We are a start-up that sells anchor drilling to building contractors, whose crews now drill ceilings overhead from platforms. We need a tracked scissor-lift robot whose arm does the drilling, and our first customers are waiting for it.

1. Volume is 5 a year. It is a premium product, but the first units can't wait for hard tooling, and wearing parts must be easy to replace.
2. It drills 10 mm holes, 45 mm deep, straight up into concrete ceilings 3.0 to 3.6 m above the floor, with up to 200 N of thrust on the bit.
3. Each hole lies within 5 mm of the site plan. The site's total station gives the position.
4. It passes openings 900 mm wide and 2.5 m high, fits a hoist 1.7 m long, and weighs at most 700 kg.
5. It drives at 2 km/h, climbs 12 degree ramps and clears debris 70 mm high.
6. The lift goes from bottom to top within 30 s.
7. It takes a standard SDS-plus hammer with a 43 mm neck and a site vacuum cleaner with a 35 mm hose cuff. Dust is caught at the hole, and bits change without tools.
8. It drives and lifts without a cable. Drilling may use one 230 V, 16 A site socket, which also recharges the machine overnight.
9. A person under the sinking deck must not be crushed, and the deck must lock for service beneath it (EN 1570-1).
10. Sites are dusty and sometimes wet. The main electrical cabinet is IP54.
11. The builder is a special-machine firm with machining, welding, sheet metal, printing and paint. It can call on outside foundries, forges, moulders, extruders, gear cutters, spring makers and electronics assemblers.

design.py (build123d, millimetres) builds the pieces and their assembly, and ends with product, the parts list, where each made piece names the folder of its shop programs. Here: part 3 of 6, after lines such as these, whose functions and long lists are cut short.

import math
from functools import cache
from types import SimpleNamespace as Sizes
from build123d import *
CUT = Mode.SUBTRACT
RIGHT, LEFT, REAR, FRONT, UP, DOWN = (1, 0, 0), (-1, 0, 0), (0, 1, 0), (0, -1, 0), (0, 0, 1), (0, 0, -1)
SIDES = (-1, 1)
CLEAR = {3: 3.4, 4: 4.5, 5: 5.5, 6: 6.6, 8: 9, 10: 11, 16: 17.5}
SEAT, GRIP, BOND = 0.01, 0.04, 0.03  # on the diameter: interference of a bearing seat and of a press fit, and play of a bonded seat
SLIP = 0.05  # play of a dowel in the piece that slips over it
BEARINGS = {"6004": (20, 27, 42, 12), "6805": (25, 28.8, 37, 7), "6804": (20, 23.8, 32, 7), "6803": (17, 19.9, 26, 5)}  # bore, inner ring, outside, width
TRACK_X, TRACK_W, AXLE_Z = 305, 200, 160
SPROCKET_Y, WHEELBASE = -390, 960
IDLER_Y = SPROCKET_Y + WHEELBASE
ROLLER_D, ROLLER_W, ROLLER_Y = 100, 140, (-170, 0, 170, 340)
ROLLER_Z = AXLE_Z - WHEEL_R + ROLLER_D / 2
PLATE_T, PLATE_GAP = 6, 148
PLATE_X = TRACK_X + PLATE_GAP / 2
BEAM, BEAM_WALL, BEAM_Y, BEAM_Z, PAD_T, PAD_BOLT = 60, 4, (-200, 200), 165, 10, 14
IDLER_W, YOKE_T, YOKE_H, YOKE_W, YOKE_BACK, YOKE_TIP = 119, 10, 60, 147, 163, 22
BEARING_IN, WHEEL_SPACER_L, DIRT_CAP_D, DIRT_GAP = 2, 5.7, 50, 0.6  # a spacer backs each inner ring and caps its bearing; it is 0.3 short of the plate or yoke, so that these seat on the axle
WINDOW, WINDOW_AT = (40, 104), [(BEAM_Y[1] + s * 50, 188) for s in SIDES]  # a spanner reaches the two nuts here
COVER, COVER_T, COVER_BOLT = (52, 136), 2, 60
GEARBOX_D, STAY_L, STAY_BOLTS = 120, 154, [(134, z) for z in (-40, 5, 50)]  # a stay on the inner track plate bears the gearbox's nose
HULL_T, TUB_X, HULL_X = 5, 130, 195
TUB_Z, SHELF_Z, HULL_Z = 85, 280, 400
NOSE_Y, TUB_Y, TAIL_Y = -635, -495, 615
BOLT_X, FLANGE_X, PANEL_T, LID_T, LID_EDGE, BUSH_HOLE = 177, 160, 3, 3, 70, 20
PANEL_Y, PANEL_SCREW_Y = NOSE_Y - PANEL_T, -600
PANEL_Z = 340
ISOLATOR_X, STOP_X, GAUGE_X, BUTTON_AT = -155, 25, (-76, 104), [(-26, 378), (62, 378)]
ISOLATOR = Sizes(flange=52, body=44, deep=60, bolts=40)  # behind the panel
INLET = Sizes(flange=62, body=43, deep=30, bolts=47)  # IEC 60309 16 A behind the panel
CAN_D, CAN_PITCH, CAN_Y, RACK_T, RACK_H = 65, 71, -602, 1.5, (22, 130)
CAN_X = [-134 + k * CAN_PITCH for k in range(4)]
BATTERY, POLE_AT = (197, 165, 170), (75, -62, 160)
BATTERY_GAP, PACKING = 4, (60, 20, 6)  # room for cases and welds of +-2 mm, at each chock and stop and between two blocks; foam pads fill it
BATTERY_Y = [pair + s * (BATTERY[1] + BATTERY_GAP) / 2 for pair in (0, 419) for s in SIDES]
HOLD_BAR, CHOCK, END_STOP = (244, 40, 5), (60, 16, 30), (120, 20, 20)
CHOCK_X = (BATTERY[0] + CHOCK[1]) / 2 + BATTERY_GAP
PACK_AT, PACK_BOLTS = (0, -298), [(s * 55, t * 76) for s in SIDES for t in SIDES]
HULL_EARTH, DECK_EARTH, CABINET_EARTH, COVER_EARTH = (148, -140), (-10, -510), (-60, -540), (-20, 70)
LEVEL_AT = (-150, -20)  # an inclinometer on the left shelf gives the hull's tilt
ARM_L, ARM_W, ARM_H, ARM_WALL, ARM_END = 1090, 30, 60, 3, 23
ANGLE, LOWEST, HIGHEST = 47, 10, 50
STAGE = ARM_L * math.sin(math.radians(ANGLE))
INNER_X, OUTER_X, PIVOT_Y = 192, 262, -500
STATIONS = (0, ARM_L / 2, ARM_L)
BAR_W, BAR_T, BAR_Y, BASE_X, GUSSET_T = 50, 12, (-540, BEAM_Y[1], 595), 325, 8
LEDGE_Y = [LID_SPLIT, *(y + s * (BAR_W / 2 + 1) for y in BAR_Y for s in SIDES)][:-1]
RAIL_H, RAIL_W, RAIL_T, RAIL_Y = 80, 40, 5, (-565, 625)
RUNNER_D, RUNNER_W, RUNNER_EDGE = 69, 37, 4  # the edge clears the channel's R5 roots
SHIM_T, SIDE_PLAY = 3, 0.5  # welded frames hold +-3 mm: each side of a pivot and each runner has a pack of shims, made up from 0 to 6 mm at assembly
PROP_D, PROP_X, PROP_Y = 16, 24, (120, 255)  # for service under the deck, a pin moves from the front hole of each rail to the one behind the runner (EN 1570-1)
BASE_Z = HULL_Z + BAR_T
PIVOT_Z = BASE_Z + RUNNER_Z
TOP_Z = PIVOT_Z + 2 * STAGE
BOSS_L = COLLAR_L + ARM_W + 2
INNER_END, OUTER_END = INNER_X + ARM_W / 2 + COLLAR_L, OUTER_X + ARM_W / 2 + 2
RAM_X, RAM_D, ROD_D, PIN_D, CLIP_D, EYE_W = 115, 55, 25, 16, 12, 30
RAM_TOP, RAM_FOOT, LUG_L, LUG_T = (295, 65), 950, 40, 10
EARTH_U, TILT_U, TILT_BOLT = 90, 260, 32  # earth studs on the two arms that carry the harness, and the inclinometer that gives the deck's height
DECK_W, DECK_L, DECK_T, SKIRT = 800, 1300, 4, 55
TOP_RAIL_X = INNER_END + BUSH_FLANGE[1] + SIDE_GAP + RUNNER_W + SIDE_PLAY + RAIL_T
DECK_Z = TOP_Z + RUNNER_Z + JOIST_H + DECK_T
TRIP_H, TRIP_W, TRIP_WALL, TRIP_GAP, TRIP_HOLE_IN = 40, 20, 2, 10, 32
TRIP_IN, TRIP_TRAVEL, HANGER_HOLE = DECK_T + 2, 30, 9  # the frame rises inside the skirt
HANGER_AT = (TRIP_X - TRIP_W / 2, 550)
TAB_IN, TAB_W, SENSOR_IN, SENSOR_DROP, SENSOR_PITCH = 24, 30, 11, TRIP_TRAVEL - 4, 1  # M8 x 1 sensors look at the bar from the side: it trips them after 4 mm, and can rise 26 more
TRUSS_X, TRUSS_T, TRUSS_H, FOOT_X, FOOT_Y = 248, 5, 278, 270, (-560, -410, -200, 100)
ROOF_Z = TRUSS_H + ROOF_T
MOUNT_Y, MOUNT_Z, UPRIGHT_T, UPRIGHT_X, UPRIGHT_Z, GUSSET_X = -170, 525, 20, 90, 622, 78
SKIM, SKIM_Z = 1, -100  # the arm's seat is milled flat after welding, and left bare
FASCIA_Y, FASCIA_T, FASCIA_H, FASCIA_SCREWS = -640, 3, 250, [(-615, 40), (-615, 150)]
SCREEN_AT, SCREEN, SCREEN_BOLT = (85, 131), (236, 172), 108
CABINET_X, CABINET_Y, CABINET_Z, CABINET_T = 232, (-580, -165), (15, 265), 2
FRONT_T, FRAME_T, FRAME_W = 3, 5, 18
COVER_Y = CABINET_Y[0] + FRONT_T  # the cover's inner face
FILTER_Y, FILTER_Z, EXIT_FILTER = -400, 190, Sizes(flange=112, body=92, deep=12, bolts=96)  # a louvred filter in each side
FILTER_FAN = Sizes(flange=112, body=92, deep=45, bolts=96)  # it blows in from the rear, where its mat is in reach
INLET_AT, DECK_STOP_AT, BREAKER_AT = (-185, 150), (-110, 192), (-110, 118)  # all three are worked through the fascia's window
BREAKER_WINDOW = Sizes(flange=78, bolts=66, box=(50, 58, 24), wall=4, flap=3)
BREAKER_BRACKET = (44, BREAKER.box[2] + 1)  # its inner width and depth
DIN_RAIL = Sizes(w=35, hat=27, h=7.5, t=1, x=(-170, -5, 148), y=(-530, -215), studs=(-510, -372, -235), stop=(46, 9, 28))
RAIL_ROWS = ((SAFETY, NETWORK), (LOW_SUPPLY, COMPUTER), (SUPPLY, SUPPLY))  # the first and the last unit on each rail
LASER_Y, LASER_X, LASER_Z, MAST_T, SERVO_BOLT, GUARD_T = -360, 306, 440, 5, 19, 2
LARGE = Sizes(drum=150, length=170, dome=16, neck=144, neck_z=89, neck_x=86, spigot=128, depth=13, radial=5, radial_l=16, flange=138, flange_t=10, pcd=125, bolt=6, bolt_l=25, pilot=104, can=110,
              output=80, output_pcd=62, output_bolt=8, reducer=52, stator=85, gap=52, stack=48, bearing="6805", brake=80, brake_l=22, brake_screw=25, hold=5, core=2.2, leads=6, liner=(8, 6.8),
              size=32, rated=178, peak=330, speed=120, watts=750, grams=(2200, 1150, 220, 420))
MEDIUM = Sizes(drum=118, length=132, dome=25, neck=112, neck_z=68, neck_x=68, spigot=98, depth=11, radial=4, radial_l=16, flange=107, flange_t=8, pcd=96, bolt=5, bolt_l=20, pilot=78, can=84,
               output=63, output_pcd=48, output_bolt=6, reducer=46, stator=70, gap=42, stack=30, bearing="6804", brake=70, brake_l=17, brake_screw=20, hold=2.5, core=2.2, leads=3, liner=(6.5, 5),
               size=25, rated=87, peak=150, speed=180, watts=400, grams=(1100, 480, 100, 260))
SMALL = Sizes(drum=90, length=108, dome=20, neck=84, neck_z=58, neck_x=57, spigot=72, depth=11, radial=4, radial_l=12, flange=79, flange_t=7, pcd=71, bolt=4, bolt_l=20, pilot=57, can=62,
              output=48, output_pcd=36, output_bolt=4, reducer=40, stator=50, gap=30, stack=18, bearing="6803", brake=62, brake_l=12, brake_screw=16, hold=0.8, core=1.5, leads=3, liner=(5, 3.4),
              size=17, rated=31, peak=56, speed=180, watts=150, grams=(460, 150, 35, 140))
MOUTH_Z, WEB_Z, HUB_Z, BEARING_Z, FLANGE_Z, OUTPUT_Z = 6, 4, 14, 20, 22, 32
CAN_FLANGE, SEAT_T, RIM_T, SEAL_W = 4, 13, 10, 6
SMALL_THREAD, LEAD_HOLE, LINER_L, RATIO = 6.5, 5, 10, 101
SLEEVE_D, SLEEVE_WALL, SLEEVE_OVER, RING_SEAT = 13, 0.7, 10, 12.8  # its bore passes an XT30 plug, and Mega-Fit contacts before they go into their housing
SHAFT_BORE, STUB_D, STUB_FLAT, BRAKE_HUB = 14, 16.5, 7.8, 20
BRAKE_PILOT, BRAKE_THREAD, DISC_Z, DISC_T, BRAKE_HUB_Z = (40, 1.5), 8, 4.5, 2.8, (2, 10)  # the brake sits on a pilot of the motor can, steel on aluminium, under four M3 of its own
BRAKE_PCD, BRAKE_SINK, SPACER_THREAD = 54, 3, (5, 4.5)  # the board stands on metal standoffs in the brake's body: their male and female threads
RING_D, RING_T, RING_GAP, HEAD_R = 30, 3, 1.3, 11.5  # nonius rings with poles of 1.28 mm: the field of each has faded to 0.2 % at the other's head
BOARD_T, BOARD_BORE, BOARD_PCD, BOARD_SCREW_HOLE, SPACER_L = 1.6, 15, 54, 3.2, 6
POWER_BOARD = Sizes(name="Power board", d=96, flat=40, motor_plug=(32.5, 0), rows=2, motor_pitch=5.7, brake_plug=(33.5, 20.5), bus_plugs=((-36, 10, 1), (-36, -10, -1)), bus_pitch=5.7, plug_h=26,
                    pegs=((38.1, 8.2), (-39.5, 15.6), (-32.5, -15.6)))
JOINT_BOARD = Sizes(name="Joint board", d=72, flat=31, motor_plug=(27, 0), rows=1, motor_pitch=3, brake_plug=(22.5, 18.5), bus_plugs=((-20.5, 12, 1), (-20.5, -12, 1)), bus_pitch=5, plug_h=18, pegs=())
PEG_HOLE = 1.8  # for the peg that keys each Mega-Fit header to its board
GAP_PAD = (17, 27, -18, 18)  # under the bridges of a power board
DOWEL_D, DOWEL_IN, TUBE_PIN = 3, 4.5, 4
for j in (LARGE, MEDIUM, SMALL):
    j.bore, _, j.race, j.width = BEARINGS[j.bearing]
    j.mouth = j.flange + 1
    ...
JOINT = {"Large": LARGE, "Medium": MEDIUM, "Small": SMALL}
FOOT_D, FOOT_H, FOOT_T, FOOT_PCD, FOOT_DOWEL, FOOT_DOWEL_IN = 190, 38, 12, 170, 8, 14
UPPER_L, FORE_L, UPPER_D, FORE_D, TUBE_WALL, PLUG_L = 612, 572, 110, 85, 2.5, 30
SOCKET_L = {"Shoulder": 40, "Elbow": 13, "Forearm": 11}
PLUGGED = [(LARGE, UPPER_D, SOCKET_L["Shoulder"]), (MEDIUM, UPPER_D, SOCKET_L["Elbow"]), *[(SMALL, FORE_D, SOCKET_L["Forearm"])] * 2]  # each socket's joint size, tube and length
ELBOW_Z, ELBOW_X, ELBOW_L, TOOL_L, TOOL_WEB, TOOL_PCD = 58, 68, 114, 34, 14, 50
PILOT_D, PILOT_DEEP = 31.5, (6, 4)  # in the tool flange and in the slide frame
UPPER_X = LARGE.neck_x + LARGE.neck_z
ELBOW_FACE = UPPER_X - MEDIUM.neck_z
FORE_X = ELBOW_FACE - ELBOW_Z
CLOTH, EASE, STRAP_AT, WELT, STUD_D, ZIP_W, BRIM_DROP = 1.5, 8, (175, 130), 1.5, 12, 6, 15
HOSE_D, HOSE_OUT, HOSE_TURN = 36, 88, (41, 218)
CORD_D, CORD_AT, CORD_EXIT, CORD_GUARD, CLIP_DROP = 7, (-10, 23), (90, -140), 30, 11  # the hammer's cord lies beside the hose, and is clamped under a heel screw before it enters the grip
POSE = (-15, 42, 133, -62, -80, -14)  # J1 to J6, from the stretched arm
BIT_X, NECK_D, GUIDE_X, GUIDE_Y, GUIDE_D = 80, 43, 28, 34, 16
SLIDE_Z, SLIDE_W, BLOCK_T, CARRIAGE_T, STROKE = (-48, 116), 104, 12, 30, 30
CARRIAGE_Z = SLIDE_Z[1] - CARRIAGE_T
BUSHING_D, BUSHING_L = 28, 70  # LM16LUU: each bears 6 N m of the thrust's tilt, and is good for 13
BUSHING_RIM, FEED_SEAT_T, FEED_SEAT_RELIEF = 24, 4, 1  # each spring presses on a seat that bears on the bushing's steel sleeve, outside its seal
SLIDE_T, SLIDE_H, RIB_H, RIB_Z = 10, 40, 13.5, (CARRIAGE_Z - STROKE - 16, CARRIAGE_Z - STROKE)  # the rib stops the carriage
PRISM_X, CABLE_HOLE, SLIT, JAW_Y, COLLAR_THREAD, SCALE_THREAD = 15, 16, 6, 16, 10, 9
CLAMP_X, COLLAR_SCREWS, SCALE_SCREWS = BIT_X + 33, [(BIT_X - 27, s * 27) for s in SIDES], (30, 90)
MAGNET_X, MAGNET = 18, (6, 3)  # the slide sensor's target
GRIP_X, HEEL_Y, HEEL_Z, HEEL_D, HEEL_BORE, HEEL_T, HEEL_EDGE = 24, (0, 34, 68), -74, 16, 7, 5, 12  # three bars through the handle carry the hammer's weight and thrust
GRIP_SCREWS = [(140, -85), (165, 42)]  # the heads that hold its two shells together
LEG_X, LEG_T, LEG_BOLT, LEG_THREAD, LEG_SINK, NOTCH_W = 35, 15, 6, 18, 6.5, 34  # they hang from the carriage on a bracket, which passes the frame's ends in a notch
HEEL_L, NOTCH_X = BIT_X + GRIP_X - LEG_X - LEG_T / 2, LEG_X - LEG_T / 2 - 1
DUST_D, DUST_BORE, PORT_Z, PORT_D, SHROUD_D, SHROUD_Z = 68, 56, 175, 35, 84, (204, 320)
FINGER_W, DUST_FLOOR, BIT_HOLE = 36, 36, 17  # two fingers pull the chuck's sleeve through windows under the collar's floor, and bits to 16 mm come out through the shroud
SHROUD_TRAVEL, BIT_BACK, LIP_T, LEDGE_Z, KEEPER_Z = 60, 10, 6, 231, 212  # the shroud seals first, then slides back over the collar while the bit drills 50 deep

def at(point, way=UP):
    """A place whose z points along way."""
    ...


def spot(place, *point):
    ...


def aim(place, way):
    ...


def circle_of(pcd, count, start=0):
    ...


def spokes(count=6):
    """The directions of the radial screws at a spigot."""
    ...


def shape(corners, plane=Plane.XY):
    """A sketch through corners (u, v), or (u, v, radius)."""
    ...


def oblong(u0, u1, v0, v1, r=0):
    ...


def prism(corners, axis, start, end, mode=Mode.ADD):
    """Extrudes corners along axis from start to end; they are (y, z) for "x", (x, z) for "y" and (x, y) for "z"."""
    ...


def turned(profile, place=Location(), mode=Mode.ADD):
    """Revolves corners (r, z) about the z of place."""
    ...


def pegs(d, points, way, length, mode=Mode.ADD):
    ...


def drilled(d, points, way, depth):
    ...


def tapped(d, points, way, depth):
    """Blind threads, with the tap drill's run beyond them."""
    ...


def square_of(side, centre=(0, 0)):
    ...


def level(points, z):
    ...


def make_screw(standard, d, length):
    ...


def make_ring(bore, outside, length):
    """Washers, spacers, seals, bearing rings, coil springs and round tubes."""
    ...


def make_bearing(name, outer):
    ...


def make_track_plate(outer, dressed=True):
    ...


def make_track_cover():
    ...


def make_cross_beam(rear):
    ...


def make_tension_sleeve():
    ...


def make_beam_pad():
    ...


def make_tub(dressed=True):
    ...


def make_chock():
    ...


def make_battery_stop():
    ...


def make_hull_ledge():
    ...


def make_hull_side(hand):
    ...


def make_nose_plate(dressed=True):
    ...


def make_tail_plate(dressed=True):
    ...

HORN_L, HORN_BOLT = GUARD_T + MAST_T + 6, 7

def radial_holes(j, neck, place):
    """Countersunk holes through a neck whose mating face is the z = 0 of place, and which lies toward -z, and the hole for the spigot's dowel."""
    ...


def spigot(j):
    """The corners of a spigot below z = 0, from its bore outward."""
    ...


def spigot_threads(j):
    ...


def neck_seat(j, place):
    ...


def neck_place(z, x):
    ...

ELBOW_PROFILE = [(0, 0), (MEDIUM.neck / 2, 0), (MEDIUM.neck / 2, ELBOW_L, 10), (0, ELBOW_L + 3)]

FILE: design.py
def elbow_inside():
    r, mouth = MEDIUM.neck / 2, MEDIUM.spigot / 2 - 3
    with BuildPart() as part:
        turned([(0, 0), (mouth, 0), (mouth, 16), (r - 5, 22), (r - 5, ELBOW_L - 5, 6), (0, ELBOW_L - 2)])
        pegs(SMALL.spigot - 6, [(0, 0, ELBOW_Z)], RIGHT, ELBOW_X)
    return part.part


def make_elbow():
    m, s, room = MEDIUM, SMALL, elbow_inside()
    with BuildPart() as part:
        turned(ELBOW_PROFILE)
        pegs(s.neck, [(0, 0, ELBOW_Z)], RIGHT, ELBOW_X)
        add(room, mode=CUT)
        for j, neck, place in ((m, m.neck, Rot(0, 180, 0)), (s, s.neck, neck_place(ELBOW_Z, ELBOW_X))):
            neck_seat(j, place)
            radial_holes(j, neck, place)
    return part.part


def make_output_flange(j):
    hub, bore = j.mouth / 2 - SEAL_W, (SLEEVE_D + SLIP) / 2
    with BuildPart() as part:
        turned([*spigot(j), (j.neck / 2, 0), (j.neck / 2, MOUTH_Z - 1), (hub, MOUTH_Z - 1), (hub, HUB_Z - 0.5), (hub - 0.5, HUB_Z), (j.race / 2 - 0.05, HUB_Z), (j.race / 2 - 0.05, BEARING_Z), (j.race / 2 - 2.5, BEARING_Z),
                (j.race / 2 - 2.5, BEARING_Z - 2), (bore, BEARING_Z - 2), (bore, WEB_Z), (j.spigot / 2 - 9, WEB_Z)])
        drilled(CLEAR[j.output_bolt], level(circle_of(j.output_pcd, 6), WEB_Z), UP, HUB_Z - WEB_Z)
        drilled(DOWEL_D + SLIP, level(circle_of(j.output_pcd, 1, 30), WEB_Z), UP, HUB_Z - WEB_Z)
        drilled(DOWEL_D, [(*j.dowel, 0)], UP, MOUTH_Z - 1)
        spigot_threads(j)
    return part.part


def make_reducer_case(j):
    r, end = j.output / 2 + 0.05, FLANGE_Z + j.flange_t
    nose = j.pcd / 2 - j.bolt - 0.5
    with BuildPart() as part:
        turned([(r, HUB_Z + 2), (nose, HUB_Z + 2), (nose, FLANGE_Z), (j.flange / 2, FLANGE_Z), (j.flange / 2, end), (j.pilot / 2, end), (j.pilot / 2, j.reducer), (r, j.reducer)])
        drilled(CLEAR[j.bolt], level(circle_of(j.pcd, 6, 30), FLANGE_Z), UP, j.flange_t)
        drilled(DOWEL_D + SLIP, [(-j.pcd / 2, 0, end)], DOWN, DOWEL_IN)
    return part.part


def make_reducer_output(j):
    r, lip = (j.race - SEAT) / 2, BEARING_Z + j.width
    with BuildPart() as part:
        turned([(r, HUB_Z), (j.output / 2, HUB_Z), (j.output / 2, OUTPUT_Z), (r - 2, OUTPUT_Z), (r - 2, lip), (r, lip)])
        drilled(j.output_bolt, level(circle_of(j.output_pcd, 6), HUB_Z), UP, 14)
        drilled(DOWEL_D, level(circle_of(j.output_pcd, 1, 30), HUB_Z), UP, DOWEL_IN)
    return part.part


def make_wave_generator(j):
    return make_ring(j.bore - 0.02, j.output - 0.2, j.reducer - OUTPUT_Z - 0.2)


def make_motor_can(j):
    top, step, way = j.seat - CAN_FLANGE, j.stator_z + j.stack, j.liner[0]
    outside = [(j.can / 2, j.reducer + 4), (j.waist, j.reducer + 4)] if j.waist < j.can / 2 else []
    r, end = (BRAKE_PILOT[0] - SLIP) / 2, j.brake_z + BRAKE_PILOT[1]
    pilot = [(r, j.brake_z), (r, end - 0.3), (r - 0.3, end), (j.race / 2 - 2, end)]
    with BuildPart() as part:
        turned([(j.pilot / 2 + 0.55, top), (j.flange / 2, top), (j.flange / 2, j.seat), (j.can / 2, j.seat), *outside, (j.waist, j.brake_z), *pilot, (j.race / 2 - 2, j.brake_z - 2), ((j.race - SEAT) / 2, j.brake_z - 2),
                ((j.race - SEAT) / 2, j.bearing_z - 2), (j.gap / 2 + 2, j.bearing_z - 2), (j.gap / 2 + 2, step), (j.stator / 2 + 0.03, step), (j.stator / 2 + 0.03, j.reducer + 1), (j.pilot / 2 + 0.05, j.reducer + 1), (j.pilot / 2 + 0.05, top + 0.5)])
        drilled(CLEAR[j.bolt], level(circle_of(j.pcd, 6, 30), top), UP, CAN_FLANGE)
        tapped(3, level(circle_of(BRAKE_PCD, 4, 45), j.brake_z), DOWN, BRAKE_THREAD)
        drilled(DOWEL_D + SLIP, [(-j.pcd / 2, 0, top)], UP, CAN_FLANGE)
        turned([(0, step - 0.3 * way), (way / 2, step), (way / 2, j.brake_z), (0, j.brake_z)], Pos(j.lead, 0, 0), CUT)  # the motor's crimped leads pass here before they go into their plug
    return part.part


def make_rotor_shaft(j):
    r, end, stub = (j.bore + SEAT) / 2, j.board_z - RING_GAP, j.bearing_z + j.width + 1
    with BuildPart() as part:
        turned([(SHAFT_BORE / 2, BEARING_Z), (r - 0.5, BEARING_Z), (r, BEARING_Z + 0.5), (r, j.reducer), (r + 1.4, j.reducer), (r + 1.4, j.bearing_z), (r, j.bearing_z), (r, stub), (STUB_D / 2, stub), (STUB_D / 2, end - 0.3), (STUB_D / 2 - 0.3, end), (SHAFT_BORE / 2, end)])
        prism(oblong(STUB_FLAT, STUB_D, -5, 5), "z", stub + 1, end, CUT)  # flat for the brake hub
    return part.part


def make_stator(j):
    return make_ring(j.gap, j.stator, j.stack)


def make_rotor(j):
    return make_ring(j.bore + 2.8 + SEAT + BOND, j.gap - 1, j.stack - 6)


def make_seal(j):
    return make_ring(j.mouth - 2 * SEAL_W - 0.6, j.mouth + 0.3, SEAL_W)


def make_brake(j):
    r, recess, low, high = BRAKE_PILOT[0] / 2, BRAKE_PILOT[1] + 0.3, DISC_Z - 0.2, DISC_Z + DISC_T + 0.2
    with BuildPart() as part:
        turned([(12, recess), (r, recess), (r, 0), (j.brake / 2, 0), (j.brake / 2, j.brake_l), (12, j.brake_l), (12, high), (22, high), (22, low), (12, low)])
        for d, depth in ((CLEAR[3], j.brake_l), (6, BRAKE_SINK)):
            drilled(d, level(circle_of(BRAKE_PCD, 4, 45), j.brake_l), DOWN, depth)
        tapped(3, level(circle_of(BOARD_PCD, 3, 60), j.brake_l), DOWN, SMALL_THREAD)
        prism(oblong(23.5, j.brake, -5, 5), "z", 0, j.brake_l, CUT)  # way for the motor leads
    return part.part


def hexagon(flats):
    return circle_of(flats / math.cos(math.pi / 6), 6)


@cache
def make_brake_hub():
    r = (STUB_D + BOND) / 2
    with BuildPart() as part:
        prism(hexagon(BRAKE_HUB), "z", *BRAKE_HUB_Z)
        drilled(2 * r, [(0, 0, 0)], UP, BRAKE_HUB_Z[1])
        prism(oblong(STUB_FLAT + BOND / 2, r + 0.5, -3.5, 3.5), "z", *BRAKE_HUB_Z)
    return part.part


@cache
def make_brake_disc():
    """It slides on the hub's hexagon, so that the springs clamp it on both faces."""
    with BuildPart() as part:
        pegs(42, [(0, 0, DISC_Z)], UP, DISC_T)
        prism(hexagon(BRAKE_HUB + SLIP), "z", *BRAKE_HUB_Z, CUT)
    return part.part


@cache
def make_board_spacer():
    male, female = SPACER_THREAD
    with BuildPart() as part:
        prism(hexagon(5), "z", 0, SPACER_L)
        pegs(3, [(0, 0, 0)], DOWN, male)
        drilled(3, [(0, 0, SPACER_L)], DOWN, female)
    return part.part


def make_board(b):
    with BuildPart() as part:
        with BuildSketch():
            Circle(b.d / 2)
            Circle(BOARD_BORE / 2, mode=CUT)
            with PolarLocations(BOARD_PCD / 2, 3, 60):
                Circle(BOARD_SCREW_HOLE / 2, mode=CUT)
            with Locations((b.d / 2, 0)):
                Rectangle(b.d - 2 * b.flat, b.d, mode=CUT)  # flat for the harness
            for peg in b.pegs:
                with Locations(peg):
                    Circle(PEG_HOLE / 2, mode=CUT)
        extrude(amount=BOARD_T)
    return part.part


@cache
def make_power_board():
    return make_board(POWER_BOARD)


@cache
def make_joint_board():
    return make_board(JOINT_BOARD)


@cache
def make_sleeve_bush():
    """It sits in the board, and centres the sleeve and its ring on the encoder's head."""
    r, bore = BOARD_BORE / 2, (SLEEVE_D + 0.06) / 2
    with BuildPart() as part:
        turned([(bore, -0.6), (r, -0.6), (r, BOARD_T), (r + 0.9, BOARD_T), (r + 0.9, BOARD_T + 0.8), (bore, BOARD_T + 0.8)])
    return part.part


@cache
def make_output_ring():
    """Its hub is pushed onto the sleeve, and is drawn off by its rim to free the board."""
    bore, high = (RING_SEAT - SEAT) / 2, SLEEVE_OVER - BOARD_T - RING_GAP
    with BuildPart() as part:
        turned([(bore, 0), (RING_D / 2, 0), (RING_D / 2, RING_T), (8.5, RING_T), (8.5, high - 1.5), (10, high - 1.5), (10, high), (bore, high)])
    return part.part


@cache
def make_gap_pad():
    """It leads the bridges' heat into the brake's body and the motor can."""
    with BuildPart() as part:
        prism(oblong(*GAP_PAD), "z", 0, SPACER_L + 0.8)
    return part.part


def make_cable_sleeve(j):
    """The shoulder of its ground end sets the output ring's gap."""
    bore, seat, end = SLEEVE_D / 2 - SLEEVE_WALL, j.board_z + BOARD_T + RING_GAP - WEB_Z, j.board_z + SLEEVE_OVER - WEB_Z
    with BuildPart() as part:
        turned([(bore, 0), (SLEEVE_D / 2, 0), (SLEEVE_D / 2, seat), (RING_SEAT / 2, seat), (RING_SEAT / 2, end), (bore, end)])
    return part.part


def make_joint_cap(j):
    r = j.drum / 2
    with BuildPart() as part:
        turned([(r - 11, 0), (r, 0), (r, 3), (r - 8.5, 3), (r - 10, j.dome, 6), (0, j.dome + 1), (0, j.dome - 1.5), (r - 12.3, j.dome - 2.5, 3.5)])
        drilled(CLEAR[3], level(circle_of(j.cap_pcd, 3, 60), 0), UP, 3)
    return part.part

def make_arm_base():
    j, r = LARGE, LARGE.spigot / 2
    with BuildPart() as part:
        turned([(r - 8, 0), (FOOT_D / 2, 0), (FOOT_D / 2, FOOT_T - 1), (FOOT_D / 2 - 1, FOOT_T), (j.neck / 2, FOOT_T), (j.neck / 2, FOOT_H), (r + 0.5, FOOT_H), (r, FOOT_H - 0.5), (r, FOOT_H - j.depth - 0.5), (r - 8, FOOT_H - j.depth - 0.5)])
        drilled(CLEAR[8], level(circle_of(FOOT_PCD, 4, 45), 0), UP, FOOT_T)
        drilled(FOOT_DOWEL + SLIP, level(circle_of(FOOT_PCD, 2, 90), 0), UP, FOOT_T)
        radial_holes(j, j.neck, Pos(0, 0, FOOT_H))
    return part.part


def make_tube_socket(j, tube, length):
    plug = tube / 2 - TUBE_WALL - 0.2
    inside = min(j.spigot / 2 - 9, plug - 4)
    with BuildPart() as part:
        turned([*spigot(j), (j.neck / 2, 0), (j.neck / 2, 6), (min(tube, j.neck) / 2, length), (plug, length), (plug, length + PLUG_L - 1), (plug - 1, length + PLUG_L), (plug - 4, length + PLUG_L),
                *([(inside, length - 8), (j.spigot / 2 - 9, 6)] if inside < j.spigot / 2 - 9 else [(plug - 4, length), (inside, length - 9)])])
        spigot_threads(j)
        drilled(DOWEL_D, [(*j.dowel, 0)], UP, DOWEL_IN)
        drilled(TUBE_PIN, [(tube / 2, 0, length + PLUG_L / 2)], LEFT, 10)
    return part.part


def make_shoulder_socket():
    return make_tube_socket(*PLUGGED[0])


def make_elbow_socket():
    return make_tube_socket(*PLUGGED[1])


def make_forearm_socket():
    return make_tube_socket(*PLUGGED[2])


UPPER_TUBE = (LARGE.neck_x + SOCKET_L["Shoulder"], UPPER_L - MEDIUM.neck_x - SOCKET_L["Elbow"])
FORE_TUBE = (ELBOW_X + SOCKET_L["Forearm"], FORE_L - SMALL.neck_x - SOCKET_L["Forearm"])


def make_link_tube(d, span):
    """A pin at each end clocks its socket while the glue cures, so that the link's two joints stand parallel."""
    length = span[1] - span[0]
    with BuildPart() as part:
        turned(oblong(d / 2 - TUBE_WALL, d / 2, 0, length))
        drilled(TUBE_PIN + SLIP, [(d / 2, 0, z) for z in (PLUG_L / 2, length - PLUG_L / 2)], LEFT, 10)
    return part.part


def make_upper_tube():
    return make_link_tube(UPPER_D, UPPER_TUBE)


def make_forearm_tube():
    return make_link_tube(FORE_D, FORE_TUBE)


def make_tool_flange():
    """ISO 9409-1-50-4-M6; its face is at z = 0."""
    j, r = SMALL, SMALL.spigot / 2
    with BuildPart() as part:
        turned([(CABLE_HOLE / 2, -PILOT_DEEP[0]), (PILOT_D / 2, -PILOT_DEEP[0]), (PILOT_D / 2, 0), (31, 0), (31.5, -0.5), (31.5, -6), (j.neck / 2 - 2, -6), (j.neck / 2, -8), (j.neck / 2, -TOOL_L), (r + 0.5, -TOOL_L), (r, 0.5 - TOOL_L), (r, j.depth + 0.5 - TOOL_L),
                (r - 4, j.depth + 0.5 - TOOL_L), (r - 4, -TOOL_WEB), (CABLE_HOLE / 2, -TOOL_WEB)])
        drilled(6, level(circle_of(TOOL_PCD, 4, 45), 0), DOWN, TOOL_WEB)
        drilled(6, [(TOOL_PCD / 2, 0, 0)], DOWN, TOOL_WEB)
        radial_holes(j, j.neck, Pos(0, 0, -TOOL_L) * Rot(0, 180, 0))
    return part.part


def make_pilot_ring():
    r, length = (PILOT_D - SLIP) / 2, sum(PILOT_DEEP) - 0.5
    with BuildPart() as part:
        turned([(10, 0), (r - 0.5, 0), (r, 0.5), (r, length - 0.5), (r - 0.5, length), (10, length)])
    return part.part


def make_jacket(hoods, sleeve, axis, zip_rows=()):
    """One section of the jacket: hoods (place, radius, from, to) over the drums, and a sleeve through rows (radius, along) about the z of axis, with a zip along zip_rows."""
    with BuildPart() as part:
        for less, mode in ((0, Mode.ADD), (CLOTH, CUT)):
            with BuildPart(mode=mode):
                for place, r, low, high in hoods:
                    seam = high - 0.28 * r - 3
                    welt = [] if less else [(r, seam - WELT), (r + WELT, seam), (r, seam + WELT)]  # where the end panel is sewn in
                    turned([(0, low - less), (r - 4 - less, low - less), (r - 4 - less, low + 3), (r - less, low + 12), *welt, (r - less, high - less, 0.28 * r - less), (0, high + 4 - less)], place)
                    for s in () if less else SIDES:
                        pegs(STUD_D, [spot(place, 0, s * (r - 1), seam - STUD_D)], aim(place, (0, s, 0)), 3)  # press studs
                turned([(0, sleeve[0][1]), *[(r - less, z) for r, z in sleeve[:-1]], (sleeve[-1][0] - less, sleeve[-1][1] + less), (0, sleeve[-1][1] + less)], axis)
        if zip_rows:
            extrude(axis * shape([(r - 0.5, z) for r, z in zip_rows] + [(r + WELT, z) for r, z in zip_rows[::-1]], Plane.XZ), amount=ZIP_W / 2, both=True)
    return part.part


def hood(j, place=Location(), low=1):
    return place, j.drum / 2 + EASE, low, j.length + j.dome + 5


def make_drum_jacket(j, low):
    """A hood whose elastic hem closes on the neck."""
    r = j.neck / 2 + CLOTH
    return make_jacket([hood(j, low=low)], [(r + 3.5, 0), (r + 3.5, j.neck_x - 12), (r - 0.5, j.neck_x - CLOTH)], neck_place(j.neck_z, 0))


def across(x, z, way, neck):
    """A joint's place on its link: its axis lies along x, and its neck points along z."""
    return Location(Plane((x, 0, z), x_dir=(0, 0, neck), z_dir=(way, 0, 0)))


J2_AT, J3_AT, ELBOW_AT, J4_AT = across(LARGE.neck_x, 0, 1, 1), across(ELBOW_FACE, UPPER_L, 1, -1), across(ELBOW_FACE, 0, -1, 1), across(FORE_X + SMALL.neck_z, FORE_L, -1, -1)


def waisted(r, a, b, start, end):
    """Sleeve rows that lie tight on a tube of radius r under the straps at a and b."""
    tight = r + CLOTH
    return [*start, (tight, a - 10), (tight, a + 10), (tight + 6, a + 45), (tight + 5, b - 45), (tight, b - 10), (tight, b + 10), *end]


UPPER_STRAPS, FORE_STRAPS = (STRAP_AT[0], UPPER_L - STRAP_AT[1]), (STRAP_AT[1], FORE_L - STRAP_AT[1])


def make_upper_jacket():
    rows = waisted(UPPER_D / 2, *UPPER_STRAPS, [(79, 0), (79, 95)], [(63, UPPER_L - 75), (63, UPPER_L)])
    return make_jacket([hood(LARGE, J2_AT), hood(MEDIUM, J3_AT)], rows, Pos(UPPER_X, 0, 0), rows[3:-3])


def make_forearm_jacket():
    rows = waisted(FORE_D / 2, *FORE_STRAPS, [(53, 0), (53, 75)], [(48, FORE_L - 65), (48, FORE_L)])
    return make_jacket([(ELBOW_AT, MEDIUM.drum / 2 + EASE, 1, ELBOW_L + 10), hood(SMALL, J4_AT)], rows, Pos(FORE_X, 0, 0), rows[3:-3])


def make_shoulder_jacket():
    """Its hood ends in a brim, which turns clear of the foot and its screws."""
    r, hem, low, top = FOOT_D / 2 + 1, LARGE.drum / 2 + EASE - 4, 1 - FOOT_H, -BRIM_DROP - CLOTH
    with BuildPart() as part:
        add(make_drum_jacket(LARGE, -BRIM_DROP))
        turned([(r, low), (r + CLOTH + WELT, low), (r + CLOTH + WELT, low + 3), (r + CLOTH, low + 5), (r + CLOTH, -BRIM_DROP, 4), (hem - CLOTH, -BRIM_DROP), (hem - CLOTH, top), (r, top, 2.5)])
    return part.part


def make_strap(tube):
    """Two thin straps round the jacket, which hold a loop for the hose, and beside it one that grips the cord."""
    r, eye, place = tube / 2 + CLOTH, HOSE_D / 2 + 0.5, Pos(HOSE_OUT, 0, 0)
    with BuildPart() as part:
        for s in SIDES:
            turned(oblong(r, r + 2.5, 6 * s - 2, 6 * s + 2))
        prism(oblong(r + 1, HOSE_OUT - HOSE_D / 2 - 1.5, -1.5, 1.5), "z", -8, 8)
        turned(oblong(eye, eye + 2, -8, 8), place)
        turned(oblong(CORD_D / 2, CORD_D / 2 + 2, -8, 8), place * Pos(*CORD_AT, 0))
    return part.part


# Tool head
def make_slide_frame():
    (low, high), t, h = SLIDE_Z, SLIDE_T, SLIDE_H
    with BuildPart() as part:
        prism([(0, low - BLOCK_T), (h, low - BLOCK_T), (h, low), (t, low), (t, RIB_Z[0]), (RIB_H, RIB_Z[0]), (RIB_H, RIB_Z[1]), (t, RIB_Z[1]), (t, high), (h, high), (h, high + BLOCK_T), (0, high + BLOCK_T)], "y", -SLIDE_W / 2, SLIDE_W / 2)
        drilled(CLEAR[6], [(0, y, z) for y, z in circle_of(TOOL_PCD, 4, 45)], RIGHT, t)
        drilled(6, [(0, 0, TOOL_PCD / 2)], RIGHT, t)
        drilled(GUIDE_D - GRIP, [(GUIDE_X, s * GUIDE_Y, low - BLOCK_T) for s in SIDES], UP, high - low + 2 * BLOCK_T)
        drilled(6, [(PRISM_X, 0, high)], UP, BLOCK_T)
        drilled(CABLE_HOLE, [(0, 0, 0)], RIGHT, t)
        drilled(PILOT_D, [(0, 0, 0)], RIGHT, PILOT_DEEP[1])
        prism(oblong(NOTCH_X, h, -NOTCH_W / 2, NOTCH_W / 2), "z", low - BLOCK_T, high + BLOCK_T, CUT)
        tapped(3, [(t / 2, -SLIDE_W / 2, z) for z in SCALE_SCREWS], REAR, SCALE_THREAD)
    return part.part


def carriage_outline():
    half = [(SLIDE_T + 1, -SLIDE_W / 2, 3), (62, -SLIDE_W / 2, 8), (CLAMP_X - 17, -26, 12), (CLAMP_X - 9, -JAW_Y, 9), (CLAMP_X + 7, -JAW_Y, 2)]
    return half + [(x, -y, r) for x, y, r in half[::-1]]


def make_carriage():
    with BuildPart() as part:
        prism(carriage_outline(), "z", 0, CARRIAGE_T)
        drilled(NECK_D, [(BIT_X, 0, 0)], UP, CARRIAGE_T)  # for a 43 mm drill neck
        prism(oblong(BIT_X, CLAMP_X + 10, -SLIT / 2, SLIT / 2), "z", 0, CARRIAGE_T, CUT)
        drilled(BUSHING_D + BOND, [(GUIDE_X, s * GUIDE_Y, 0) for s in SIDES], UP, CARRIAGE_T)
        tapped(4, level(COLLAR_SCREWS, CARRIAGE_T), DOWN, COLLAR_THREAD)
        drilled(CLEAR[6], [(CLAMP_X, 0, CARRIAGE_T / 2)], FRONT, JAW_Y)
        drilled(6, [(CLAMP_X, 0, CARRIAGE_T / 2)], REAR, JAW_Y)
        for d, depth in ((CLEAR[6], CARRIAGE_T), (11, LEG_SINK)):
            drilled(d, [(LEG_X, s * LEG_BOLT, CARRIAGE_T) for s in SIDES], DOWN, depth)
        drilled(MAGNET[0] + SLIP, [(MAGNET_X, -SLIDE_W / 2, CARRIAGE_T / 2)], REAR, MAGNET[1])
    return part.part


def make_ball_bushing():
    """Its seals lie back from the sleeve's ends."""
    r, rim = GUIDE_D / 2 + 0.02, BUSHING_RIM / 2
    with BuildPart() as part:
        turned([(r, 0.5), (rim, 0.5), (rim, 0), (BUSHING_D / 2, 0), (BUSHING_D / 2, BUSHING_L), (rim, BUSHING_L), (rim, BUSHING_L - 0.5), (r, BUSHING_L - 0.5)])
    return part.part


def make_feed_spring_seat():
    r, rim, floor = GUIDE_D / 2 + 0.2, BUSHING_RIM / 2 + 0.3, FEED_SEAT_T - FEED_SEAT_RELIEF
    with BuildPart() as part:
        turned([(r, 0), (BUSHING_D / 2, 0), (BUSHING_D / 2, FEED_SEAT_T), (rim, FEED_SEAT_T), (rim, floor), (r, floor)])
    return part.part


def make_hammer_bracket():
    e, end = HEEL_EDGE, HEEL_Y[-1] + HEEL_EDGE
    with BuildPart() as part:
        prism([(-e, CARRIAGE_Z), (-e, HEEL_Z - e, 8), (end, HEEL_Z - e, 8), (end, HEEL_Z + e, 8), (e, HEEL_Z + e, 4), (e, CARRIAGE_Z)], "x", -LEG_T / 2, LEG_T / 2)
        drilled(6, [(-LEG_T / 2, y, HEEL_Z) for y in HEEL_Y], RIGHT, LEG_T)
        tapped(6, [(0, s * LEG_BOLT, CARRIAGE_Z) for s in SIDES], DOWN, LEG_THREAD)
    return part.part


def make_heel_bar():
    return make_ring(HEEL_BORE, HEEL_D, HEEL_L)


def make_heel_plate():
    with BuildPart() as part:
        prism(oblong(HEEL_Y[0] - 2 * HEEL_EDGE, HEEL_Y[-1] + HEEL_EDGE, -HEEL_EDGE, HEEL_EDGE + 4, 10), "x", 0, HEEL_T)
        drilled(CLEAR[6], [(0, y, 0) for y in HEEL_Y], RIGHT, HEEL_T)
    return part.part


def make_cord_clip():
    """A P-clip whose tab lies on z = 0; its eye runs along y."""
    r = CORD_D / 2
    with BuildPart() as part:
        prism(oblong(-6, CLIP_DROP, -6, 6, 2), "z", 0, 1)
        pegs(CORD_D + 2, [(CLIP_DROP, -6, r + 1.2)], REAR, 12)
        drilled(CORD_D, [(CLIP_DROP, -6, r + 1.2)], REAR, 12)
        drilled(CLEAR[6], [(0, 0, 0)], UP, 1)
    return part.part


def make_hammer_case():
    with BuildPart() as part:
        prism([(-40, -48, 14), (138, -48, 14), (142, 42, 14), (70, 48, 30), (40, CARRIAGE_Z, 10), (-36, CARRIAGE_Z, 10)], "x", -37, 37)
        fillet(part.faces().filter_by(Axis.X).edges(), 8)
        pegs(NECK_D, [(0, 0, CARRIAGE_Z)], UP, CARRIAGE_T)
        drilled(20, [(0, 0, SLIDE_Z[1])], DOWN, 60)
    return part.part


def make_hammer_grip():
    with BuildPart() as part:
        prism([(-32, -48), (-36, -140, 22), (120, -140, 28), (182, -60, 30), (186, 62, 16), (146, 62, 4), (143, -48)], "x", -GRIP_X, GRIP_X)
        prism([(-8, -66, 8), (-8, -106, 12), (100, -106, 14), (122, -66, 8)], "x", -GRIP_X, GRIP_X, CUT)
        turned([(CORD_D / 2, 0), (8, 0), (5.5, CORD_GUARD), (CORD_D / 2, CORD_GUARD)], at((0, *CORD_EXIT), DOWN))  # the cord's rubber guard
        for s in SIDES:
            drilled(9, [(s * GRIP_X, y, z) for y, z in GRIP_SCREWS], (-s, 0, 0), 3)
            pegs(7, [(s * (GRIP_X - 3), y, z) for y, z in GRIP_SCREWS], (s, 0, 0), 2.5)
    return part.part


def make_hammer_spindle():
    top = SLIDE_Z[1]
    with BuildPart() as part:
        turned([(0, top - 59.9), (9.95, top - 59.9), (9.95, top + 0.1), (20, top + 0.1), (20, top + 16), (14, top + 24), (5, top + 24), (5, SHROUD_Z[1] - BIT_BACK - 3), (0, SHROUD_Z[1] - BIT_BACK)])  # SDS-plus chuck with a 10 x 210 bit
    return part.part


def make_dust_collar():
    r, bore = DUST_D / 2, DUST_BORE / 2
    port, ledge, keeper, top = (z - SLIDE_Z[1] for z in (PORT_Z, LEDGE_Z, KEEPER_Z, SHROUD_Z[1] - LIP_T - SHROUD_TRAVEL))
    with BuildPart() as part:
        turned([(24, 0), (43, 0), (43, 5), (r, 5), (r, top - 1), (r - 1, top), (bore, top), (bore, ledge), (24, ledge), (24, DUST_FLOOR + 3), (BIT_HOLE / 2, DUST_FLOOR + 3), (BIT_HOLE / 2, DUST_FLOOR), (24, DUST_FLOOR)])
        prism(oblong(-FINGER_W / 2, FINGER_W / 2, 5, DUST_FLOOR, 5), "y", -r, r, CUT)
        pegs(PORT_D, [(0, r - 8, port)], REAR, 46)  # for a 35 mm hose cuff
        drilled(PORT_D - 6, [(0, 0, port)], REAR, 75)
        for s in SIDES:
            prism(oblong(-1.8, 1.8, keeper - SHROUD_TRAVEL - 3, keeper + 1.5), "x", *sorted((s * (r - 3.5), s * r)), CUT)  # grooves for the shroud's screws
        drilled(CLEAR[4], [(x - BIT_X, y, 0) for x, y in COLLAR_SCREWS], UP, 5)
    return part.part


def make_shroud():
    r, bore, h = SHROUD_D / 2, DUST_D / 2 + 0.3, SHROUD_Z[1] - SHROUD_Z[0]
    notch, keeper = PORT_D / 2 + 1, KEEPER_Z - SHROUD_Z[0]
    with BuildPart() as part:
        turned([(bore + 1, 0), (r, 0), (r, h), (r - 4, h), (r - 4, h - 3), (22, h - 3), (22, h - LIP_T - 4), (24.5, h - LIP_T - 4), (24.5, h - LIP_T), (bore, h - LIP_T), (bore, 1)])
        for turn in (0, 60, 120):
            add(Rot(0, 0, turn) * Solid.make_box(2 * SHROUD_D, 6, 2, Plane((-SHROUD_D, -3, h - 2))), mode=CUT)  # air leaks, which limit the vacuum
        prism(oblong(-notch, notch, -2 * notch, PORT_Z - SHROUD_Z[0] + SHROUD_TRAVEL + notch, notch - 0.5), "y", 0, r, CUT)  # room for the hose port
        for s in SIDES:
            drilled(7, [(s * (r - 1), 0, keeper)], (s, 0, 0), 1)
        drilled(4, [(-r, 0, keeper)], RIGHT, SHROUD_D)
    return part.part


def make_slide_sensor():
    with BuildPart() as part:
        prism([(0, 0), (0, -14), (MAGNET_X + 7, -14, 2), (MAGNET_X + 7, -1.5), (SLIDE_T, -1.5), (SLIDE_T, 0)], "z", 14, SLIDE_Z[1] + 2)
        drilled(CLEAR[3], [(SLIDE_T / 2, 0, z) for z in SCALE_SCREWS], FRONT, 14)
    return part.part


def make_prism():
    with BuildPart() as part:
        turned([(0, -10), (3, -10), (3, 0), (9, 0), (9, 8), (13, 12), (13, 36), (9, 40), (0, 40)])
    return part.part


# Where the links stand
LOWER_INNER, UPPER_INNER = (Pos(0, PIVOT_Y, PIVOT_Z + k * STAGE) * Rot(ANGLE, 0, 0) for k in (0, 1))
LOWER_OUTER, UPPER_OUTER = (Pos(0, PIVOT_Y, PIVOT_Z + k * STAGE) * Rot(-ANGLE, 0, 0) for k in (1, 2))
DECK = Pos(0, 0, DECK_Z)
RAM_WAY = Vector(spot(UPPER_INNER, 0, *RAM_TOP)) - Vector(spot(LOWER_OUTER, 0, RAM_FOOT, 0))
RAMS = [Location(Plane(spot(LOWER_OUTER, s * RAM_X, RAM_FOOT, 0), x_dir=RIGHT, z_dir=RAM_WAY)) for s in SIDES]
MOUNT = DECK * Pos(0, MOUNT_Y - SKIM, MOUNT_Z) * Rot(-90, 0, 0)
SHOULDER = MOUNT * Rot(0, 0, POSE[0]) * Pos(0, 0, FOOT_H + LARGE.neck_z)
UPPER = SHOULDER * Rot(POSE[1], 0, 0)
FORE = UPPER * Pos(0, 0, UPPER_L) * Rot(POSE[2], 0, 0)
WRIST = FORE * Pos(FORE_X + SMALL.neck_z + SMALL.neck_x, 0, FORE_L) * Rot(POSE[3], 0, 0)
HAND = WRIST * Pos(0, 0, SMALL.neck_z + SMALL.neck_x) * Rot(0, 0, POSE[4])
TOOL = HAND * Pos(SMALL.neck_z + TOOL_L, 0, 0) * Rot(POSE[5], 0, 0)
# Each joint: its size, its number among that size, the places of its housing and its output, and the links that these belong to
DRUMS = [Sizes(name=f"J{k + 1}", size=size, j=JOINT[size], nth=nth, case=case, out=out, link=link, other=other) for k, (size, nth, case, out, link, other) in enumerate([
    ("Large", 0, SHOULDER * Pos(0, 0, -LARGE.neck_z), MOUNT * Pos(0, 0, FOOT_H), "shoulder", "deck"),
    ("Large", 1, UPPER * J2_AT, SHOULDER * J2_AT, "upper arm", "shoulder"),
    ("Medium", 0, UPPER * J3_AT, FORE * across(ELBOW_FACE, 0, 1, -1), "upper arm", "forearm"),
    ("Small", 0, FORE * J4_AT, WRIST * across(-SMALL.neck_x, 0, -1, -1), "forearm", "wrist"),
    ("Small", 1, WRIST * Pos(0, 0, SMALL.neck_z) * Rot(0, 180, 0), HAND * Pos(0, 0, -SMALL.neck_x) * Rot(0, 180, 0), "wrist", "hand"),
    ("Small", 2, HAND * across(SMALL.neck_z, 0, -1, -1), TOOL * across(-TOOL_L, 0, -1, -1), "hand", "tool")])]
SOCKETS = [UPPER * Pos(UPPER_X, 0, LARGE.neck_x), UPPER * Pos(UPPER_X, 0, UPPER_L - MEDIUM.neck_x) * Rot(180, 0, 0), FORE * Pos(FORE_X, 0, ELBOW_X) * Rot(0, 0, 180), FORE * Pos(FORE_X, 0, FORE_L - SMALL.neck_x) * Rot(0, 180, 0)]
SPIGOTS = {"Large": [DRUMS[0].out, DRUMS[1].out, SOCKETS[0]], "Medium": [SOCKETS[1], DRUMS[2].out], "Small": [*SOCKETS[2:], *(d.out for d in DRUMS[3:])]}
STRAPS = [UPPER * Pos(UPPER_X, 0, z) * Rot(0, 0, HOSE_TURN[0]) for z in UPPER_STRAPS] + [FORE * Pos(FORE_X, 0, z) * Rot(0, 0, HOSE_TURN[1]) for z in FORE_STRAPS]


def sideways(point, s=1):
    """A place whose z points outward along x on side s."""
    return Pos(point) * Rot(0, 90 * s, 0)


def facing(x, y, z):
    """A place on an upright panel: z toward the front, y up."""
    return Pos(x, y, z) * Rot(90, 0, 0)


def on_front(place):
    return facing(place[0], CABINET_Y[0], place[1])


def on_side(s):
    """The place of the filter in the cabinet's side s: z outward, y up."""
    return Pos(s * CABINET_X, FILTER_Y, FILTER_Z) * Rot(0, 0, 90 * s) * Rot(90, 0, 0)


ON_REAR = Pos(0, CABINET_Y[1], FILTER_Z) * Rot(0, 0, 180) * Rot(90, 0, 0)


def under(points, z, place=Location()):
    return [place * at((x, y, z), DOWN) for x, y in points]


def in_drums(size, piece, z, side="case"):
    """A copy of the piece in each joint of that size, z along its axis."""
    return [getattr(d, side) * Pos(0, 0, z) * piece for d in DRUMS if d.size == size]


def round_drums(size, piece, points, z, way, side="case"):
    return [getattr(d, side) * at((x, y, z), way) * piece for d in DRUMS if d.size == size for x, y in points]


def joint_bearings(size, outer):
    j = JOINT[size]
    return [d.case * Pos(0, 0, z) * make_bearing(j.bearing, outer) for d in DRUMS if d.size == size for z in (BEARING_Z, j.bearing_z)]


def radial_screws(size):
    j = JOINT[size]
    return [p * at(way * j.neck / 2 + Vector(0, 0, -(j.depth + 1) / 2), way) * make_screw("ISO10642", j.radial, j.radial_l) for p in SPIGOTS[size] for way in spokes()]


def reducer_screws(size):
    j = JOINT[size]
    return round_drums(size, make_screw("ISO4762", j.bolt, j.bolt_l), circle_of(j.pcd, 6, 30), FLANGE_Z, DOWN)


def output_screws(size):
    j = JOINT[size]
    return round_drums(size, make_screw("ISO4762", j.output_bolt, 20), circle_of(j.output_pcd, 6), WEB_Z, DOWN, "out")


def board_screws(size):
    j = JOINT[size]
    return round_drums(size, make_screw("ISO4762", 3, 5), circle_of(BOARD_PCD, 3, 60), j.board_z + BOARD_T, UP)


def brake_screws(size):
    j = JOINT[size]
    return round_drums(size, make_screw("ISO4762", 3, j.brake_screw), circle_of(BRAKE_PCD, 4, 45), j.brake_z + j.brake_l - BRAKE_SINK, UP)


def lead_liners(size):
    j = JOINT[size]
    return round_drums(size, make_ring(*j.liner[::-1], LINER_L), [(j.lead, 0)], j.brake_z - LINER_L, UP)


def copies(piece, places):
    return [p * piece for p in places]


if __name__ == "__main__":
    sprockets = [Pos(s * TRACK_X, SPROCKET_Y, AXLE_Z) * Rot(0, 90 * s, 0) for s in SIDES]  # the lowest tooth stands in the belt's first hole
    idlers = [sideways((s * TRACK_X, IDLER_Y, AXLE_Z)) for s in SIDES]
    rollers = [sideways((s * TRACK_X, y, ROLLER_Z)) for s in SIDES for y in ROLLER_Y]
    tensioners = [at((s * TRACK_X, 0, AXLE_Z), REAR) for s in SIDES]  # z is the product's y
    covers = [(s, y, z) for s in SIDES for y, z in WINDOW_AT]
    wheel_bearings = [p * Rot(90 - 90 * s, 0, 0) * Pos(0, 0, w / 2 - BEARING_IN - BEARINGS["6004"][3]) for group, w in ((rollers, ROLLER_W), (idlers, IDLER_W)) for p in group for s in SIDES]
    floor = TUB_Z + HULL_T
    panel = PANEL_Y - PANEL_T
    top = HULL_Z + PANEL_T
    knobs = [(STOP_X, PANEL_Z), *BUTTON_AT]
    blocks = [Pos(0, y, floor) * Rot(0, 0, 180 * k) for k, y in enumerate(BATTERY_Y)]
    chocks = [(s * CHOCK_X, y) for y in BATTERY_Y for s in SIDES]
    stop_faces = [(y + s * (BATTERY[1] / 2 + BATTERY_GAP), s) for y, s in zip(BATTERY_Y, SIDES * 2)]
    pads = [Pos(s * (CHOCK_X - CHOCK[1] / 2), y, floor + CHOCK[2] / 2) * Rot(0, -90 * s, 90) for y in BATTERY_Y for s in SIDES] + [Pos(0, y, floor + END_STOP[2] / 2) * Rot(90 * s, 0, 0) for y, s in stop_faces]
    pads += [facing(0, y - BATTERY[1] / 2, floor + BATTERY[2] / 2) for y in BATTERY_Y[1::2]]
    plus_pole = blocks[0] * Pos(-POLE_AT[0], *POLE_AT[1:])
    inlet, window, exits, blower = DECK * on_front(INLET_AT), DECK * on_front(BREAKER_AT), [DECK * on_side(s) for s in SIDES], DECK * ON_REAR
    breaker_back = window * Pos(0, 0, -FRONT_T - BREAKER_BRACKET[1])
    flanges = [(facing(ISOLATOR_X, panel, PANEL_Z), ISOLATOR, PANEL_T), (inlet, INLET, FRONT_T), (window, BREAKER_WINDOW, FRONT_T + CABINET_T), (blower, FILTER_FAN, CABINET_T), *((p, EXIT_FILTER, CABINET_T) for p in exits)]
    flange_bolts = [(p * Pos(x, y, 0), t) for p, unit, t in flanges for x, y in square_of(unit.bolts)]
    props = [Pos(s * (BASE_X - PROP_X), PROP_Y[0], BASE_Z + RAIL_H) for s in SIDES]
    cans = [Pos(x, CAN_Y, top + RACK_T) for x in CAN_X]
    base_pivot, deck_pivot = Pos(0, PIVOT_Y, PIVOT_Z), Pos(0, PIVOT_Y, TOP_Z)
    inner_eyes = [f * Pos(0, u, 0) for f in (LOWER_INNER, UPPER_INNER) for u in STATIONS] + [deck_pivot]
    outer_eyes = [f * Pos(0, u, 0) for f in (LOWER_OUTER, UPPER_OUTER) for u in STATIONS] + [base_pivot]
    axles = [outer_eyes[k] for k in (6, 0, 1, 3, 4, 5)]
    clevises = [UPPER_INNER * Pos(s * RAM_X, *RAM_TOP) for s in SIDES] + [LOWER_OUTER * Pos(s * RAM_X, RAM_FOOT, 0) for s in SIDES]
    hangers = [DECK * Pos(s * HANGER_AT[0], t * HANGER_AT[1], TRIP_TRAVEL - SKIRT - TRIP_GAP) * Rot(0, 0, 90 - 90 * s) for s in SIDES for t in SIDES]
    trip = DECK * Pos(0, 0, -SKIRT - TRIP_GAP - TRIP_H / 2)
    feet = [(s * FOOT_X, y) for s in SIDES for y in FOOT_Y]
    shelf = DECK * Pos(0, 0, CABINET_Z[0] + CABINET_T)
    on_rails = shelf * Pos(0, 0, DIN_RAIL.h)
    rail_studs = [shelf * Pos(x, y, 0) for x in DIN_RAIL.x for y in DIN_RAIL.studs]
    rail_stops = [on_rails * Pos(u.at[0], u.at[1] + s * (u.box[1] + DIN_RAIL.stop[1]) / 2, 0) for row in RAIL_ROWS for u, s in zip(row, SIDES)]
    roof = DECK * Pos(0, 0, ROOF_Z)
    lasers = [DECK * Pos(s * LASER_X, LASER_Y + MAST_T / 2 + GUARD_T, LASER_Z) for s in SIDES]
    holders = [p * Pos(0, -HORN_L, 0) for p in lasers]
    screen = DECK * Pos(SCREEN_AT[0], FASCIA_Y, SCREEN_AT[1])
    hammer = TOOL * Pos(BIT_X, 0, 0)
    guides = [TOOL * Pos(GUIDE_X, s * GUIDE_Y, 0) for s in SIDES]
    cord_clip = TOOL * sideways((BIT_X + GRIP_X + HEEL_T, HEEL_Y[-1], HEEL_Z))
    # The service loop that hose and cord make round the hammer: its points and their directions; the ties ride on the hose
    service_loop = [((10, -75, -165), (5, 5, -3)), ((55, 70, -215), (1, 10, 1)), ((50, 225, -135), (-1, 6, 8)), ((30, 250, 40), (-1, -2, 8))]
    hose_ties = [hammer * Location(Plane(p, x_dir=Vector(way).cross(Vector(RIGHT)).cross(Vector(way)), z_dir=way)) * Rot(0, 0, -math.degrees(math.atan2(*CORD_AT[::-1]))) for p, way in service_loop[1:]]
    keepers = [hammer * sideways((s * (SHROUD_D / 2 - 1), 0, KEEPER_Z), s) for s in SIDES]
    stay_x = PLATE_X - PLATE_GAP
    stay_bolts = [(s, SPROCKET_Y + y, AXLE_Z + z) for s in SIDES for y, z in STAY_BOLTS]
    base_bolts = [(s * BOLT_X, y) for s in SIDES for y in BAR_Y]
    pack_bolts = [(PACK_AT[0] + x, PACK_AT[1] + y) for x, y in PACK_BOLTS]
    runners = [p * sideways((s * (x - RAIL_T - SIDE_PLAY), 0, 0), -s) for p, x in ((outer_eyes[2], BASE_X), (inner_eyes[5], TOP_RAIL_X)) for s in SIDES]

    shims = [p * sideways((s * (OUTER_END - BOSS_L), 0, 0), -s) for p in axles for s in SIDES] + [p * Pos(0, 0, RUNNER_W + SIDE_PLAY) for p in runners]
    sensors = [p * sideways((-SENSOR_IN, 0, -SENSOR_DROP), -1) for p in hangers]
    earths = [(Pos(*HULL_EARTH, SHELF_Z), HULL_T), (DECK * Pos(*DECK_EARTH, -DECK_T) * Rot(0, 180, 0), DECK_T), (shelf * Pos(*CABINET_EARTH, 0), CABINET_T),
              (DECK * Pos(COVER_EARTH[0], COVER_Y, COVER_EARTH[1]) * Rot(-90, 0, 0), FRONT_T)]
    arm_earths = [f * sideways((ARM_W / 2 - x, EARTH_U, 0)) for f, x in ((LOWER_INNER, INNER_X), (UPPER_OUTER, OUTER_X))]
    lugs = [p for p, _ in earths[:3]] + arm_earths + [earths[3][0]]
    tilts = [UPPER_OUTER * sideways((ARM_W / 2 - OUTER_X, TILT_U, 0)), Pos(*LEVEL_AT, SHELF_Z)]
    tilt_studs = [p * Pos(0, s * TILT_BOLT, 0) for p in tilts for s in SIDES]
    dowelled = [(d.out, d.j) for d in DRUMS] + [(p, j) for p, (j, _, _) in zip(SOCKETS, PLUGGED)]
    button, cap = (lambda d, l: make_screw("ISO7380", d, l)), (lambda d, l: make_screw("ISO4762", d, l))
    assembly = Compound(children=[
        make_tub(),  # Tub-1
        make_hull_side(-1),  # Left hull side-1
        make_hull_side(1),  # Right hull side-1
        make_nose_plate(),  # Nose plate-1
        Pos(0, TAIL_Y, 0) * make_tail_plate(),  # Tail plate-1
        *copies(make_hull_ledge(), [Pos(0, y, HULL_Z) for y in LEDGE_Y]),  # Hull ledge
        *copies(make_chock(), [Pos(x, y, floor) for x, y in chocks]),  # Chock
        *copies(make_battery_stop(), [Pos(0, y + s * END_STOP[1] / 2, floor) for y, s in stop_faces]),  # Battery stop
        Pos(0, BEAM_Y[0], BEAM_Z) * make_cross_beam(False),  # Front beam-1
        Pos(0, BEAM_Y[1], BEAM_Z) * make_cross_beam(True),  # Rear beam-1
        *copies(make_beam_pad(), [Pos(s * (PLATE_X - PAD_T / 2), y, BEAM_Z) for s in SIDES for y in BEAM_Y]),  # Beam pad
        *copies(make_tension_sleeve(), [at((s * TRACK_X, BEAM_Y[1] - BEAM / 2, AXLE_Z), REAR) for s in SIDES]),  # Tension sleeve
        *copies(make_track_plate(False), [Pos(s * (PLATE_X - PLATE_GAP - PLATE_T / 2), 0, 0) for s in SIDES]),  # Inner track plate
        *copies(make_track_plate(True), [Pos(s * (PLATE_X + PLATE_T / 2), 0, 0) for s in SIDES]),  # Outer track plate
        *copies(button(10, 16), [sideways((s * (PLATE_X + PLATE_T), y, BEAM_Z + t * PAD_BOLT), s) for s in SIDES for y in BEAM_Y for t in SIDES]),  # Track plate screw
        *copies(make_track_cover(), [Pos(s * (PLATE_X + PLATE_T + COVER_T / 2), y, z) for s, y, z in covers]),  # Track cover
